Subject: Vented pouring spout for GL45 laboratory bottles

Hello,

Our customers pour strong acids, solvents, bleach and buffers by hand from GL45 bottles. The bottles gulp and splash. We want a vented pouring spout that screws on in place of the bottle's cap. We expect to sell 3,000 a year, without the bottle.

It must fit the GL45 neck: DIN 168 thread, 45.3 x 4. The bore is normally 30 mm, though a few makes reach 34 mm. The rim is 38 mm across, and the neck is clear for 24 mm below it. Bottles run from 250 ml to 2 litres, up to 260 mm deep.

The stream should be thin and steady, and a litre should pour in a minute with the bottle tipped well over, to about 120 degrees. Users must be able to point the spout any way round before they tighten it. It should seal on moulded glass rims at 1 to 2 N m by hand, and survive 3 N m.

Between pours the outlet must be closed. Opening should take no more than 20 N in a wet glove. Whatever closes it must not get lost or hang in the stream.

Nothing that touches the sample may be attacked by it or leach into it. The spout works from 0 °C and is autoclaved at 121 °C for 20 minutes. It must come apart by hand for rinsing.

Please keep it under 100 g, so that small bottles don't become top-heavy. Closed, it may stand no more than 110 mm above the rim, because of our customers' shelves.

This is a premium catalogue item, but it can't carry tooling meant for mass production. The maker is a small plastics machining shop with some moulding. It has no means of bending or reforming plastic hot, either bar or finished pieces.

Regards,
Product manager, laboratory ware

# The design

All sizes are in mm.

**What the neck, the hand and the chemicals ask**

1. **The seal has to follow the glass.** A 300 column of water gives only 0.03 bar, which is under 3 N over a 34 bore. The difficulty is a wavy rim, and a sealing material that must resist everything poured. The large load comes from the hand. At 3 N m, with friction of 0.2 at the thread (radius 22) and under the collar (radius 15.5), the clamp force is 3000 / (4.4 + 3.1 + 0.6) = about 370 N. Wet, at a friction of 0.1, it is 3000 / (2.2 + 1.55 + 0.64) = about 680 N, and that is the load to survive.

2. **Fluoropolymer where it is wet, PP where it is only splashed.** Polypropylene throughout would be light and cheap, but strong oxidising acids and some solvents attack it. The spout and its cap are PTFE and the air tube is FEP. The collar and the cap's strap lie outside the liquid's path and meet only splashes, so they are PP.

**Aiming the spout and holding it down**

3. **A loose collar over a separate spout.** A spout with the thread in one piece would point wherever the thread happened to stop. Here the spout turns freely until the collar's ceiling bears on its flange. The split also saves mass: the collar is about 17 cm³, or 15 g in PP against 37 g in PTFE. The product weighs 86 g, and a PTFE collar would take it past 100 g.

4. **The collar fits the neck and the elbow.** It is 52 across and 30 high, with 60 ribs for a wet glove. Its skirt ends 16.8 below the rim. The 23 hole leaves 2 a side round the 19 stem, and a 1.5 chamfer under it lets the collar tilt round the elbow during assembly.

**Sealing on glass with a material that creeps**

5. **A thin PTFE lip with rubber behind it.** A plain PTFE face creeps and loses its force. A rubber ring directly on the glass would be wetted by solvent. So a lip 0.8 thick and 38 across lies on the rim, and a silicone O-ring, 32 x 3, sits dry in a groove behind it. Stretched on to the 33 floor, the cord thins to about 2.95, and the 2.4 groove squeezes it 19%. The floor is round, so the lip has no notch at its root.

6. **A solid stop inside the groove.** Between the 30 bore and the 33 groove floor, solid PTFE stands over the rim. That is 148 mm², so 370 N gives 2.5 MPa, and 680 N gives 4.6.

7. **Centring on wide necks.** The 29.5 spigot centres the spout in a 30 bore, but not in a 34 one. There a 22.5 hub on the flange centres it in the collar's hole, with 0.25 a side. The lip then overlaps the glass by 2 a side, less this play and the collar's own.

**Letting air in without gulping**

8. **A separate air passage with a long tube.** A short vent ending at the neck would lie deep under the liquid in a tipped bottle. Air could enter only in bubbles, and the stream would pulse. A 4 x 3 FEP tube carries the air to the raised floor instead. It is 338 long with 10 in its socket, so 328 is free for a 260 bottle and its own curve. The user trims it.

9. **Passage sizes.** The liquid bore is 8 in the stem and 7 in the leg, on the low side when pouring. A litre a minute is 17 ml/s, or 0.44 m/s in the 7 bore, which takes 10 of head. Drawing that much air through the tube takes about 52 Pa, or 5 more. The air bore is 3 in the stem and 3.8 in the leg, on the high side.

10. **The air inlet opens 10 behind the outlet.** At 120° of tilt it stands 11.6 higher, which gives 114 Pa. The meniscus in the 3.8 hole holds 4 x 0.072 / 0.0038 = 76 Pa, and the drop at the 7 outlet up to 4 x 0.072 / 0.007 = 41 more. Together they can exceed 114, so it isn't shown that a flooded vent draws itself clear. If trials find that it sticks, the beak must be longer.

**Turning the corner without hot bending**

11. **A milled elbow with straight bores.** A hot-bent rod would be the obvious spout, but this shop can't bend one. Moulding a fluoropolymer with two bent passages needs tooling that 3,000 a year won't carry. So the 45° elbow is milled, and each passage is drilled from both ends to meet inside it. Both bores fall all the way back to the bottle when it stands upright.

**One cap for two passages**

12. **A push-on cap rather than a tap.** A tap would need a plug and sliding seals across both passages, in PTFE that creeps. Here both bores end beyond a 6% cone, and one cap wedges on that cone with 0.08 of press. It can go 2 further up as the PTFE settles, which takes up 0.12 on the diameter.

13. **A catch behind the cone.** The cap's 16.4 mouth lies free over a 16.1 neck and must stretch over the 16.5 cone to come off. The catch should hold a cap that vapour lifts while the bottle vents; this is to be tested.

14. **A strap moulded in its arch.** A flat strap 1 thick, sprung to this arch's radius of 21.6, would hold 0.5 / 21.6 = 2.3% of strain and push on the cap. Moulded as an arch, it is at rest when closed. The arch is the highest thing on the product, 91 above the rim. To park the open cap, the user draws the strap's ring back round the elbow to the stem.

15. **A low bead ahead of the ring.** On a plain leg the ring would slide off at an estimated 8 N, less than the cap's own opening pull. At a friction of 0.15 that is 53 N of press. A bead 0.1 high doubles the bite of the ring's nubs, and so the press, to 107 N. Its slope of 0.1 in 0.7 then takes 107 x (0.15 + 0.14) = 31 N to climb, against an opening pull of 17 N at the worst. The collar swings past the bead with about 0.3 to spare, and parking draws the ring the other way.

**Making 3,000 a year**

- **Spout:** a mitred length of PTFE rod, turned from both ends, then milled at the elbow and drilled. A ball-ended bore at the corner leaves no pocket.
- **Tip cap:** turned from PTFE rod, with taper and catch open to the mouth.
- **Collar:** injection moulded in PP on an unscrewing core, gated at the smooth band. It has 0.7° of draft and walls of 2 or more.
- **Strap:** injection moulded in PP. One slide fills the room between ring and eye, which each open by 1° to release it.
- **Vent tube:** stock FEP, cut from the coil.
- **Bought:** the silicone O-ring, 32 x 3.

**Putting it together**

1. Flush the spout's bores and inspect its lip.
2. Stretch the O-ring over the lip into its groove.
3. Pass the collar over the nozzle and swing it round the elbow.
4. Snap the strap's eye over the cap's stud.
5. Press the strap's ring over the leg's bead and push the cap on. The 27 ring also keeps the collar on.
6. Press the tube into its socket, up to the shoulder.

**Check against the brief**

- **GL45 thread, 24 clear below the rim:** met; the skirt reaches 16.8.
- **Bores of 30 to 34:** the spout fits, and the lip reaches the glass; sealing on the widest is to be tested. Above 30 the solid stop narrows, and from 33 the lip's root carries the load, so with the present groove these bottles must be tightened lightly.
- **Surviving 3 N m:** to be tested on a 30 bore, where the solid stop sees up to 4.6 MPa; missed on the widest necks. There the groove's floor must move out past 34 by more than the spout's play, with a thinner O-ring and a thinner lip, since a shorter one bends less. Sizes are to be worked out, and whether stop and seal both fit on 2 of glass.
- **Sealing at 1 to 2 N m:** to be tested.
- **Aiming all round:** met, until the collar is tight.
- **Steady stream, a litre a minute:** to be tested. Until the bottle is tipped nearly level, the tube's end lies below the outlet, and a full bottle may still gulp. A shorter tube lifts its end above the outlet sooner, but air then bubbles through more liquid; trials must set its length.
- **Bottles 260 deep:** the 328 of free tube is long enough; whether its end reaches the floor despite the curl from the coil is to be tested.
- **Outlet closed between pours:** one cap covers both passages; its tightness is to be tested.
- **Opening at 20 N:** to be tested. The estimate is 9 N. At the highest friction a 16.3 catch would take 23 N; the 16.4 one takes 23 x 0.1 / 0.2 = 12 N, or 17 N if turned 0.05 too tight. It also holds less against vapour, and PTFE stiffens towards 0 °C, so both hold and pull are to be tested.
- **Closure not lost:** to be tested. The leg's bead should hold the ring up to an estimated 31 N, above the cap's own opening pull. A harder tug still draws it off, since it must come off for cleaning; this stays open until the buyer has said whether that counts as lost. The strap's eye must stretch from 7.3 to 8, or 9.6%, over the stud, which is near the yield of PP; if it tears or slackens, the stud must be smaller. A strap pulled to one side tilts the ring, and autoclaving eases its nubs, so the hold is to be tested with both.
- **Closure out of the stream:** to be tested. The parked cap should hang about 30 away, or 15 if it slips beside the elbow.
- **Chemicals:** met for all wetted pieces. Splashes can still attack the collar, strap and O-ring; soaking them in the customers' acids and solvents must show when to replace them, or whether they need another material.
- **0 to 121 °C:** the materials suit it, but PP turns brittle near 0 °C; flexing the strap there, and autoclaving with collar slack and cap off, are to be tested.
- **Apart by hand:** met for the cap; the ring, drawn over its bead at an estimated 31 N to free the collar, and the tube, held by an estimated 30 N, are to be tested.
- **Under 100 g:** met, at 86 g.
- **Under 110 above the rim:** met, at 91.
- **Shop limits:** met; nothing is bent or reformed hot.
- **Cost and tooling:** not costed; 3,000 a year must carry two moulds, one with an unscrewing core and one with a slide. Both must be priced before release, and a loose core unscrewed by hand weighed against a driven one.

The model that follows doesn't have the groove asked for above for the widest necks; it must be worked out, made and tested before release.

design.py (build123d, millimetres) builds the pieces and their assembly, and ends with product, the parts list, where each made piece names the folder of its shop programs. Its other words: bodies: what moves as one, the first standing still; joins: how the copies of a body hold; joints: a tree, each at 0 in the pose drawn; after: joints that move first; holds_by: the pair that keeps a setting, or hand, or load; flexible: thin and springy; stops: copies that meet at the end of a range; order: each copy with the way it comes from, and how far; show: about six seconds of the product at work; stands: false if it is held, hung or bolted down; comes_out: pulls right out; slack: loose by nature, but captive; tube: a soft hose that may be pinched shut; slings: cloth or cord fast to two bodies; part_of: the larger machine; yearly: how many are made in a year; spec: the ratings, loads, sizes and flows of such a product; turn: leaves its place by turning.

FILE: design.py
"""Vented PTFE pourer for laboratory bottles with a GL45 neck."""
from math import cos, radians, sin, sqrt, tan

from build123d import *


# Collar: GL45 cap, DIN 168, single start, right hand
THREAD_D, THREAD_PITCH = 45.3, 4
TURNS = 2  # from the first catch on the neck to the seal
COLLAR_D, COLLAR_H, BAND_H = 52, 30, 4
CEILING = 3
MOUTH_D = 46.2
MOUTH_H = 6  # tapered lead-in ahead of the thread
HOLE_D = 23
HOLE_CHAMFER = 1.5  # lets the collar tilt round the elbow
TOP_FILLET = 1.2
INSIDE_FILLET = 1
RIBS, RIB_H, RIB_LAND, RIB_TOP, RIB_RUNOUT = 60, 1, 0.3, 28.7, 0.8
RIB_SUNK = 0.1
DRAFT = 0.7

# Spout: the spigot enters the GL45 bore of 30, and the lip lies on the neck's rim
SPIGOT_D, SPIGOT_H = 29.5, 4
LIP_D, LIP_T = 38, 0.8
RING_BORE, RING_CORD = 32, 3  # 50 Shore A; it stays dry behind the lip, and presses it on the rim
GROOVE_D, GROOVE_W = 33, 2.4  # round floor; squeezes the ring 19%, and leaves a solid land over the rim as the stop
FLANGE_T, FLANGE_EDGE = 7, 1
HUB_D, HUB_H = 22.5, 2.5  # the collar's hole centres the lip on a wide neck
EDGE = 0.5
STEM_D = 19
BEND_Z, BEND_R, LEAN = 29, 18, 45  # the machines only cut PTFE: a milled elbow with straight bores, instead of one bent hot
LEG, SHOULDER = 18, 1.5
STAY_Z, STAY_L, STAY_H = 7, 1.4, 0.1  # low bead ahead of the tether's ring: holds it against the cap's opening pull, and lets the collar pass
NOZZLE_D, NOZZLE_L = 16.1, 4
RAMP_L = 3  # the cap's catch climbs it to come off
CONE_D, CONE_L, TAPER, CONE_EDGE = 16.5, 5, 0.06, 0.2  # the cap wedges on this 6% cone
BEAK_D, BEAK_L = 9.5, 10  # carries the outlet past the air inlet, whose head then clears a flooded vent
DRIP_LAND, DRIP_ANGLE = 0.4, 30  # thin edge that cuts the stream off
POUR_D, POUR_X = 8, -3  # on the low side when pouring
OUTLET_D = 7  # meets the ball end of the stem's bore, so that the corner has no pocket
VENT_X = 4.4
VENT_D, INLET_D = 3, 3.8  # opens in the cone's face, so that the cap shuts it too
INLET_PAST, DRILL_POINT = 0.5, 118  # the wider drill takes the end of the narrower hole away
SOCKET_D, SOCKET_L = 3.8, 10  # grips tube of 4 outside

# Tip cap
CAP_D, CAP_L = 20, 28
CAP_GAP = 3  # to the shoulder: the cap can go 2 further up the cone as the PTFE settles
CAP_BORE, CAP_DEPTH, SEAL_PRESS = 16, 26, 0.08
CATCH_D, CATCH_L = 16.4, 1  # snaps over the cone and lies unstrained behind it; holds a cap that vapour has lifted
BEADS, BEAD_PITCH, BEAD_D, BEAD_R, BEAD_ROOT = 3, 9, 22, 0.7, 0.3
STUD_D, STUD_H, STUD_CHAMFER = 8, 4, 1.2
NECK_D, NECK_H = 7.2, 1.4

# Tether: one moulding, with its arch and the lean of its nubs in the tool instead of sprung from flat
STRAP_W, STRAP_T, STRAP_LEG, FLARE_R = 6.5, 1, 16, 18
SPREAD = 1  # degrees that ring and eye each open, the draft of the slide between them
STRAP_SWING = 80  # degrees that a hand bends the arch open, at the 1% of strain that PP bears
LOOP_D, LOOP_BORE, LOOP_Z = 27, 19.8, 5.5  # drawn back round the elbow, the ring parks the open cap
NUBS, NUB_W, NUB_L, NUB_R = 4, 5, 1.4, 1.2  # one lies under the strap; all point to the collar
NUB_TIP_T, NUB_FLANK_ANGLE, NUB_BACK_ANGLE = 0.7, 75, 35
NUB_BITE = 0.1  # press on the plain leg, a side
EYE_D = 14
EYE_BORE, EYE_LIFT = 7.3, 0.2  # snaps over the stud, and turns on its neck

# Vent tube: stock FEP tube 4 x 3; the set of its coil is taken as four arcs
TUBE_D, TUBE_WALL = 4, 0.5
TUBE_ARCS = [(25, 20), (150, 15), (58, 75), (195, 57)]  # radius, angle
TUBE_TAIL = 10

BASE_OUT, ROLL, TUBE_TURN, STRAP_TURN = 3, 23, 16.1, 22
SWING_X, SWING_Z, SWING = -38, 13, 25  # the collar goes on by swinging round the elbow about this point

GROOVE_Z = SPIGOT_H + LIP_T + GROOVE_W / 2
BASE_H = GROOVE_Z + GROOVE_W / 2 + FLANGE_T
CONE_Z = LEG + NOZZLE_L + RAMP_L
INLET_Z = CONE_Z + CONE_L
TIP = INLET_Z + BEAK_L
CAP_Z = LEG + CAP_GAP
DRIP_D = OUTLET_D + 2 * DRIP_LAND
BEAD_Z = [CAP_L / 2 + (k - (BEADS - 1) / 2) * BEAD_PITCH for k in range(BEADS)]
CAP_TRAVEL, CAP_REACH = TIP - CAP_Z + 1, 28  # clear of the beak; strap nearly taut
CAP_PARK = STRAP_SWING + LEAN
ARCH_H = (CAP_Z + CAP_L + EYE_LIFT + STRAP_T - LOOP_Z) / 2  # from the crown's level to the outer faces of ring and eye
ARCH_R = ARCH_H - STRAP_T - STRAP_LEG * tan(radians(SPREAD))
THREAD = {"male": False, "d": THREAD_D, "pitch": THREAD_PITCH, "from": [0, 0, MOUTH_H], "to": [0, 0, COLLAR_H - CEILING - THREAD_PITCH]}
COLLAR_TRAVEL = BASE_OUT + COLLAR_H - CEILING - BASE_H
SCREW_TRAVEL, SCREW_ANGLE = TURNS * THREAD_PITCH, TURNS * 360
COLLAR_RISE = BEND_Z + sqrt((BEND_R - STEM_D / 2) ** 2 - (BEND_R - HOLE_D / 2) ** 2) - BASE_OUT - COLLAR_H
ELBOW_END = Pos(-BEND_R, 0, BEND_Z) * Rot(0, -LEAN, 0) * Pos(BEND_R, 0, 0)


def into_elbow(x):
    """Each passage is drilled from both ends, x off the axis; its two holes meet this far inside the elbow."""
    return (BEND_R + x) * tan(radians(LEAN / 2))


def drilled(d, depth):
    """Radius and depth of a drilled hole, with the drill's point."""
    return [(0, 0), (d / 2, 0), (d / 2, depth), (0, depth + d / 2 / tan(radians(DRILL_POINT / 2)))]


def base_outline():
    """Radius and height, from the spigot's face to the stem."""
    spigot, lip, hub, stem = SPIGOT_D / 2, LIP_D / 2, HUB_D / 2, STEM_D / 2
    return [(spigot - EDGE, 0), (spigot, EDGE), (spigot, SPIGOT_H), (lip, SPIGOT_H), (lip, BASE_H - FLANGE_EDGE),
            (lip - FLANGE_EDGE, BASE_H), (hub, BASE_H), (hub, BASE_H + HUB_H), (stem, BASE_H + HUB_H + hub - stem)]


def nozzle_outline():
    """Radius and length from the elbow's end, from the cone's face back to the leg's bead."""
    small = (CONE_D - TAPER * (CONE_L - EDGE)) / 2
    return [(small - CONE_EDGE, INLET_Z), (small, INLET_Z - EDGE), (CONE_D / 2, CONE_Z), (NOZZLE_D / 2, LEG + NOZZLE_L),
            (NOZZLE_D / 2, LEG + SHOULDER), (STEM_D / 2, LEG),
            (STEM_D / 2, STAY_Z + STAY_L), (STEM_D / 2 + STAY_H, STAY_Z + STAY_L / 2), (STEM_D / 2, STAY_Z)]


def cap_bore_outline():
    """Radius and depth, from the mouth over the catch and the taper to the floor."""
    mouth_d = CONE_D - SEAL_PRESS + TAPER * (CONE_Z - CAP_Z)
    return [(CATCH_D / 2 + EDGE, 0), (CATCH_D / 2, EDGE), (CATCH_D / 2, CATCH_L), ((mouth_d - TAPER * 2 * CATCH_L) / 2, 2 * CATCH_L),
            (CAP_BORE / 2, (mouth_d - CAP_BORE) / TAPER), (CAP_BORE / 2, CAP_DEPTH)]


def make_collar():
    slope = tan(radians(DRAFT))
    root = COLLAR_D / 2 - RIB_H
    with BuildPart() as collar:
        with BuildSketch(Plane.XZ) as section:
            Polygon((MOUTH_D / 2, 0), (COLLAR_D / 2, 0), (COLLAR_D / 2 - slope * BAND_H, BAND_H), (root - slope * BAND_H, BAND_H),
                    (root - slope * COLLAR_H, COLLAR_H), (HOLE_D / 2, COLLAR_H), (HOLE_D / 2, COLLAR_H - CEILING + HOLE_CHAMFER),
                    (HOLE_D / 2 + HOLE_CHAMFER, COLLAR_H - CEILING), (THREAD_D / 2, COLLAR_H - CEILING), (THREAD_D / 2, MOUTH_H), align=None)
            fillet(section.vertices().group_by(Axis.Y)[-1].sort_by(Axis.X)[-1], TOP_FILLET)
            fillet(section.vertices().sort_by_distance((THREAD_D / 2, COLLAR_H - CEILING))[0], INSIDE_FILLET)
            fillet(section.vertices().group_by(Axis.Y)[0].sort_by(Axis.X)[-1], EDGE)
        revolve()
        with BuildPart(mode=Mode.PRIVATE) as rib:
            for z, height in ((BAND_H, RIB_H), (RIB_TOP - RIB_RUNOUT, RIB_H), (RIB_TOP, RIB_H / 4)):
                foot = root - slope * z - RIB_SUNK
                with BuildSketch(Plane.XY.offset(z)):
                    half = foot * tan(radians(180 / RIBS)) - RIB_SUNK / 2
                    Polygon((foot, -half), (foot + height, -RIB_LAND / 2), (foot + height, RIB_LAND / 2), (foot, half), align=None)
            loft(ruled=True)
        with PolarLocations(0, RIBS):
            add(rib.part)
    return collar.part


def make_spout():
    with BuildPart() as spout:
        with BuildSketch(Plane.XZ):
            Polygon((0, 0), *base_outline(), (STEM_D / 2, BEND_Z), (0, BEND_Z), align=None)
            with Locations((LIP_D / 2, GROOVE_Z)):
                SlotOverall(LIP_D - GROOVE_D, GROOVE_W, mode=Mode.SUBTRACT)
        revolve()
        with BuildSketch(Plane.XY.offset(BEND_Z)):
            Circle(STEM_D / 2)
        revolve(axis=Axis((-BEND_R, 0, BEND_Z), (0, -1, 0)), revolution_arc=LEAN)
        with BuildSketch(ELBOW_END * Plane.XZ.location):
            Polygon((0, 0), (STEM_D / 2, 0), *nozzle_outline()[::-1], (0, INLET_Z), align=None)
        revolve(axis=Axis(ELBOW_END))
        beak, bevel = ELBOW_END * Pos(POUR_X, 0, INLET_Z), (BEAK_D - DRIP_D) / 2 / tan(radians(DRIP_ANGLE))
        with BuildSketch(beak * Plane.XZ.location):
            Polygon((0, 0), (BEAK_D / 2, 0), (BEAK_D / 2, BEAK_L - bevel), (DRIP_D / 2, BEAK_L), (0, BEAK_L), align=None)
        revolve(axis=Axis(beak))
        corner = BEND_Z + into_elbow(POUR_X)
        with BuildSketch(Plane.XZ.shift_origin((POUR_X, 0, 0))):
            Rectangle(POUR_D / 2, corner, align=Align.MIN)
            with Locations((0, corner)):
                Circle(POUR_D / 2)
            split(bisect_by=Plane.YZ)
        revolve(axis=Axis((POUR_X, 0, 0), (0, 0, 1)), mode=Mode.SUBTRACT)
        socket = [(0, 0), (SOCKET_D / 2 + EDGE, 0), (SOCKET_D / 2, EDGE), (SOCKET_D / 2, SOCKET_L), (0, SOCKET_L)]
        for mouth, outline in (
                (ELBOW_END * Pos(POUR_X, 0, TIP) * Rot(180, 0, 0), drilled(OUTLET_D, TIP + into_elbow(POUR_X))),
                (ELBOW_END * Pos(VENT_X, 0, INLET_Z) * Rot(180, 0, 0), drilled(INLET_D, INLET_Z + into_elbow(VENT_X) + INLET_PAST)),
                (Pos(VENT_X, 0, 0), drilled(VENT_D, BEND_Z + into_elbow(VENT_X))),
                (Pos(VENT_X, 0, 0), socket)):
            with BuildSketch(mouth * Plane.XZ.location):
                Polygon(*outline, align=None)
            revolve(axis=Axis(mouth), mode=Mode.SUBTRACT)
    return spout.part


def make_tip_cap():
    with BuildPart() as cap:
        with BuildSketch(Plane.XZ) as section:
            Polygon((0, CAP_DEPTH), *cap_bore_outline()[::-1],
                    (CAP_D / 2 - EDGE, 0), (CAP_D / 2, EDGE), (CAP_D / 2, CAP_L - EDGE), (CAP_D / 2 - EDGE, CAP_L),
                    (NECK_D / 2, CAP_L), (NECK_D / 2, CAP_L + NECK_H), (STUD_D / 2, CAP_L + NECK_H),
                    (STUD_D / 2, CAP_L + STUD_H - STUD_CHAMFER), (STUD_D / 2 - STUD_CHAMFER, CAP_L + STUD_H), (0, CAP_L + STUD_H), align=None)
            with Locations([(BEAD_D / 2 - BEAD_R, z) for z in BEAD_Z]):
                Circle(BEAD_R)
            roots = section.vertices().filter_by(lambda v: abs(v.X - CAP_D / 2) < 0.01).sort_by(Axis.Y)[1:-1]
            fillet(roots, BEAD_ROOT)
        revolve()
    return cap.part


def within_arch(radius, length):
    """Side view of all that lies within this radius of the arch, and between its legs of this length."""
    with BuildSketch(Plane.XZ) as side:
        with BuildLine():
            arch = CenterArc((STRAP_LEG, 0), radius, SPREAD - 90, 180 - 2 * SPREAD)
            lower = PolarLine(arch @ 0, length, 180 + SPREAD)
            upper = PolarLine(arch @ 1, length, 180 - SPREAD)
            Line(lower @ 1, upper @ 1)
        make_face()
    return side.sketch


def make_tether():
    reach, draft = STRAP_LEG + LOOP_D, ARCH_H * tan(radians(DRAFT))
    with BuildPart() as nub:
        with BuildSketch(Plane.YZ) as face:
            Trapezoid(NUB_W, NUB_L + 2 * STRAP_T, NUB_FLANK_ANGLE, rotation=180, align=(Align.CENTER, Align.MAX))
            fillet(face.vertices().group_by(Axis.Y)[0], NUB_R)
        extrude(amount=NUB_W)
        split(bisect_by=Plane(Pos(NUB_TIP_T, 0, 0) * Rot(0, NUB_BACK_ANGLE - 90, 0)))
    with BuildPart() as tether:
        for d, bore, side in ((LOOP_D, LOOP_BORE, -1), (EYE_D, EYE_BORE, 1)):
            with BuildSketch() as plan:
                Circle(d / 2 + draft)
                Rectangle(reach, STRAP_W, align=(Align.MIN, Align.CENTER))
                fillet(plan.vertices().filter_by_position(Axis.X, 0, d / 2, inclusive=(False, True)), FLARE_R)
            extrude(amount=side * (ARCH_H + STRAP_T), taper=DRAFT)
            with BuildSketch():
                Circle(bore / 2)
            extrude(amount=side * (ARCH_H + STRAP_T), mode=Mode.SUBTRACT)
        extrude(within_arch(ARCH_R + STRAP_T, reach), LOOP_D, both=True, mode=Mode.INTERSECT)
        with Locations((0, 0, -ARCH_H - NUB_L)), PolarLocations(STEM_D / 2 - NUB_BITE, NUBS):
            add(nub.part)
        extrude(within_arch(ARCH_R, reach), LOOP_D, both=True, mode=Mode.SUBTRACT)
    return tether.part


def tube_path():
    with BuildLine(Plane.XZ) as path:
        run = Line((0, 0), (0, SOCKET_L))
        for radius, angle in TUBE_ARCS:
            run = JernArc(run @ 1, run % 1, radius, angle)
        Line(run @ 1, run @ 1 + (run % 1) * TUBE_TAIL)
    return path.wire()


def make_vent_tube():
    with BuildPart() as tube:
        with BuildSketch():
            Circle(TUBE_D / 2)
            Circle(TUBE_D / 2 - TUBE_WALL, mode=Mode.SUBTRACT)
        sweep(path=tube_path())
    return tube.part


def make_o_ring():
    with BuildPart() as ring:
        Torus((RING_BORE + RING_CORD) / 2, RING_CORD / 2)
    return ring.part


COLLAR_AT = Pos(0, 0, COLLAR_D / 2) * Rot(0, -ROLL, 0) * Rot(-90, 0, 0)
SPOUT_AT = COLLAR_AT * Pos(0, 0, -BASE_OUT)
LEG_AT = SPOUT_AT * ELBOW_END
CAP_AT = LEG_AT * Pos(0, 0, CAP_Z)
TETHER_AT = LEG_AT * Pos(0, 0, LOOP_Z + ARCH_H) * Rot(0, 0, STRAP_TURN)
TUBE_AT = SPOUT_AT * Pos(VENT_X, 0, SOCKET_L) * Rot(0, 0, TUBE_TURN) * Rot(180, 0, 0)

if __name__ == "__main__":
    assembly = Compound(children=[
        SPOUT_AT * make_spout(),  # Spout-1
        SPOUT_AT * Pos(0, 0, GROOVE_Z) * make_o_ring(),  # O-ring-1
        COLLAR_AT * make_collar(),  # Collar-1
        CAP_AT * make_tip_cap(),  # Tip cap-1
        TETHER_AT * make_tether(),  # Tether-1
        TUBE_AT * make_vent_tube(),  # Vent tube-1
    ])


def spot(place, x=0, y=0, z=0):
    return list((place * Pos(x, y, z)).position)


def way(place, x=0, y=0, z=1):
    return list((place * Pos(x, y, z)).position - place.position)


COLLAR_GRIP = spot(COLLAR_AT, COLLAR_D / 2, 0, COLLAR_H / 2)
CAP_GRIP = spot(CAP_AT, 0, -CAP_D / 2, CAP_L / 3)
TUBE_GRIP, TUBE_BOW = (spot(TUBE_AT * Pos(tube_path() @ share)) for share in (0.07, 0.2))

product = {
    "name": "GL45 vented bottle pourer",
    "yearly": 3000,
    "part_of": "GL45 laboratory bottle",
    "stands": False,
    "pieces": {
        "Spout": {"folder": "spout", "material": "PTFE", "finish": "white plastic"},
        "Collar": {"folder": "collar", "material": "PP", "finish": "#0a78bc plastic", "threads": [THREAD]},
        "Tip cap": {"folder": "tip_cap", "material": "PTFE", "finish": "white plastic"},
        "Tether": {"folder": "tether", "material": "PP", "finish": "#0b55a0 plastic", "flexible": True},
        "Vent tube": {"folder": "vent_tube", "material": "FEP", "finish": "clear", "flexible": True},
        "O-ring": {"bought": f"ORING {RING_BORE}x{RING_CORD}", "material": "silicone", "finish": "light grey rubber"},
    },
    "bodies": {"spout": ["Spout-1", "O-ring-1", "Tether-1"], "collar": ["Collar-1"], "cap": ["Tip cap-1"], "tube": ["Vent tube-1"]},
    "joins": [["Tether-1", "Spout-1", "press"]],  # on its four nubs; fingers can still slide it
    "joints": [
        # The collar hangs loose on the stem; on a bottle it is a screw of 4 a turn, held by the friction of its thread
        {"name": "collar", "type": "turn-slide", "on": "spout", "moves": "collar", "at": spot(COLLAR_AT, z=COLLAR_H), "axis": way(COLLAR_AT),
         "range": [-COLLAR_TRAVEL, COLLAR_RISE], "slack": True},
        {"name": "cap", "type": "turn-slide", "on": "spout", "moves": "cap", "at": spot(TETHER_AT, ARCH_R, 0, -ARCH_H),
         "axis": way(CAP_AT), "about": way(TETHER_AT, 0, 1, 0), "range": {"slide": [0, CAP_REACH], "turn": [0, CAP_PARK]},
         "after": {"cap.slide": CAP_TRAVEL}, "comes_out": True, "holds_by": ["Tip cap-1", "Spout-1"]},
        # The tube is free once it has left its socket; it is trimmed to the bottle, and bends against the wall
        {"name": "tube", "type": "turn-slide", "on": "spout", "moves": "tube", "at": spot(TUBE_AT), "axis": way(TUBE_AT),
         "range": [0, 90], "comes_out": True, "holds_by": ["Vent tube-1", "Spout-1"]},
    ],
    "stops": [
        {"joint": "collar.slide", "at": -COLLAR_TRAVEL, "between": ["Collar-1", "Spout-1"]},
        # Tilted, the collar goes on round the elbow as far as the tether's ring
        {"joint": "collar.slide", "at": COLLAR_RISE, "between": ["Collar-1", "Spout-1"]},
        {"joint": "cap.slide", "at": 0, "between": ["Tip cap-1", "Spout-1"]},
        {"joint": "tube.slide", "at": 0, "between": ["Vent tube-1", "Spout-1"]},
    ],
    "slings": [["Tether-1", "spout", "cap"]],  # a springy strap, whose eye is snapped over the cap's stud and turns on it
    "order": [
        {"put": ["Spout-1"]},
        {"put": ["O-ring-1"], "from": way(SPOUT_AT, z=-1), "travel": 15},
        {"put": ["Collar-1"], "turn": {"at": spot(COLLAR_AT, SWING_X, 0, SWING_Z), "axis": way(COLLAR_AT, 0, -1, 0), "angle": SWING},
         "from": way(LEG_AT), "travel": 90},
        {"group": "closure", "steps": [
            {"put": ["Tip cap-1"]},
            {"put": ["Tether-1"], "path": [way(TETHER_AT, z=STUD_H + 1), way(TETHER_AT, 30, 0, 0)]}]},
        {"put": ["@closure"], "from": way(LEG_AT), "travel": TIP},
        {"put": ["Vent tube-1"], "from": way(TUBE_AT), "travel": 15},
    ],
    "show": [
        {"move": {"collar.slide": SCREW_TRAVEL - COLLAR_TRAVEL}, "seconds": 0.5},
        {"move": {"collar.slide": -COLLAR_TRAVEL, "collar.turn": -SCREW_ANGLE}, "seconds": 1.9},
        {"move": {"cap.slide": CAP_TRAVEL}, "seconds": 0.8},
        {"move": {"cap.turn": CAP_PARK}, "seconds": 1},
        {"move": {"cap.turn": 0}, "seconds": 1},
        {"move": {"cap.slide": 0}, "seconds": 0.8},
    ],
    "spec": {
        "mates": [["Collar-1", "GL45 cap"]],
        "wetted": ["Spout-1", "Tip cap-1", "Vent tube-1"],
        "meets": ["water", "ethanol", "bleach", "acid", "solvent", "autoclave"],
        "range_c": [0, 121],
        "celsius": [0, 121],
        "use": "held, wet",
        "drop_mm": 900,
        "grams": 86,
        "flows": [  # both passages end under the cap, which is their valve; their outer ends lie in the open air round it
            {"of": "water", "bar": 0.03, "in": spot(SPOUT_AT, POUR_X, 0, 1), "out": spot(CAP_AT, POUR_X, 0, CAP_L + STUD_H + 1),
             "open": {"cap.slide": CAP_TRAVEL}, "shut": {"cap.slide": 0}, "bore": 6},
            {"of": "air", "bar": 0.03, "in": spot(CAP_AT, CAP_D / 2, 0, -1), "out": spot(TUBE_AT * Pos(tube_path() @ 0.995)),
             "open": {"cap.slide": CAP_TRAVEL}, "shut": {"cap.slide": 0}, "bore": 2.5},
        ],
        "acts": [
            {"act": "push vent tube home", "joint": "tube.slide", "from": SOCKET_L + 1, "to": 0, "grip": "Vent tube-1", "at": TUBE_GRIP,
             "hold": "Spout-1", "by": [["Vent tube-1", "Spout-1"]], "source": "worked",
             "curve": [[SOCKET_L + 1, 0], [SOCKET_L, 0], [SOCKET_L - 1, 5], [SOCKET_L - 3, 10], [0, 30]]},
            {"act": "turn vent tube away from the pouring side", "joint": "tube.turn", "from": 0, "to": -180, "grip": "Vent tube-1", "at": TUBE_BOW,
             "hold": "Spout-1", "by": [["Vent tube-1", "Spout-1"]], "curve": [[0, 0], [-3, 2], [-10, 1.7], [-180, 1.7]], "source": "worked"},
            {"act": "slide collar down to the flange", "joint": "collar.slide", "from": 0, "to": -COLLAR_TRAVEL, "grip": "Collar-1", "at": COLLAR_GRIP,
             "hold": "Spout-1", "by": [["Collar-1", "Spout-1"]], "curve": [[0, 0.05], [-COLLAR_TRAVEL, 0.05]], "source": "worked"},
            {"act": "aim spout in the slack collar", "joint": "collar.turn", "from": 0, "to": 180, "grip": "Collar-1", "at": COLLAR_GRIP,
             "hold": "Spout-1", "by": [["Collar-1", "Spout-1"]], "curve": [[0, 0.3], [180, 0.3]], "source": "worked"},
            {"act": "screw cap close", "mate": "GL45 bottle", "from": 0, "to": SCREW_ANGLE, "grip": "Collar-1", "at": COLLAR_GRIP,
             "hold": "bottle", "by": [["Collar-1", "Spout-1"], ["O-ring-1", "Spout-1"], "thread of the glass neck"],
             "curve": [[0, 20], [SCREW_ANGLE - 60, 40], [SCREW_ANGLE - 20, 850], [SCREW_ANGLE, 1500]], "source": "worked"},
            {"act": "push cap open", "joint": "cap.slide", "from": 0, "to": CAP_TRAVEL, "grip": "Tip cap-1", "at": CAP_GRIP,
             "hold": "Spout-1", "by": [["Tip cap-1", "Spout-1"], "Tether-1"], "source": "worked",
             "curve": [[0, 0], [0.1, 7], [1.4, 0], [2.2, 0], [3, 9], [4, 2], [7, 0.3], [CAP_TRAVEL, 1]]},
            {"act": "park open cap by drawing its ring back to the stem", "joint": "cap.turn", "from": 0, "to": CAP_PARK, "grip": "Tip cap-1",
             "at": CAP_GRIP, "hold": "Spout-1", "by": ["Tether-1", ["Tether-1", "Spout-1"]], "source": "worked",
             "curve": [[0, 0], [STRAP_SWING, 0.4], [STRAP_SWING + 5, 8], [CAP_PARK, 8]]},
            {"act": "tilt to pour", "mate": "full bottle of 1 litre", "from": 0, "to": 120, "grip": "Collar-1", "at": COLLAR_GRIP,
             "hold": "bottle", "by": ["weight of bottle and liquid"], "curve": [[0, 16], [45, 16], [120, 7]], "source": "worked"},
            {"act": "push cap close", "joint": "cap.slide", "from": CAP_TRAVEL, "to": 0, "grip": "Tip cap-1", "at": CAP_GRIP,
             "hold": "Spout-1", "by": [["Tip cap-1", "Spout-1"], "Tether-1"], "source": "worked",
             "curve": [[CAP_TRAVEL, -1], [7, -0.3], [3.7, 6], [3, 1], [1.4, 1], [0, 19]]},
            {"act": "screw cap open", "mate": "GL45 bottle", "from": SCREW_ANGLE, "to": 0, "grip": "Collar-1", "at": COLLAR_GRIP,
             "hold": "bottle", "by": [["Collar-1", "Spout-1"], ["O-ring-1", "Spout-1"], "thread of the glass neck"],
             "curve": [[SCREW_ANGLE, 900], [SCREW_ANGLE - 20, 500], [SCREW_ANGLE - 60, 30], [0, 20]], "source": "worked"},
        ],
    },
}
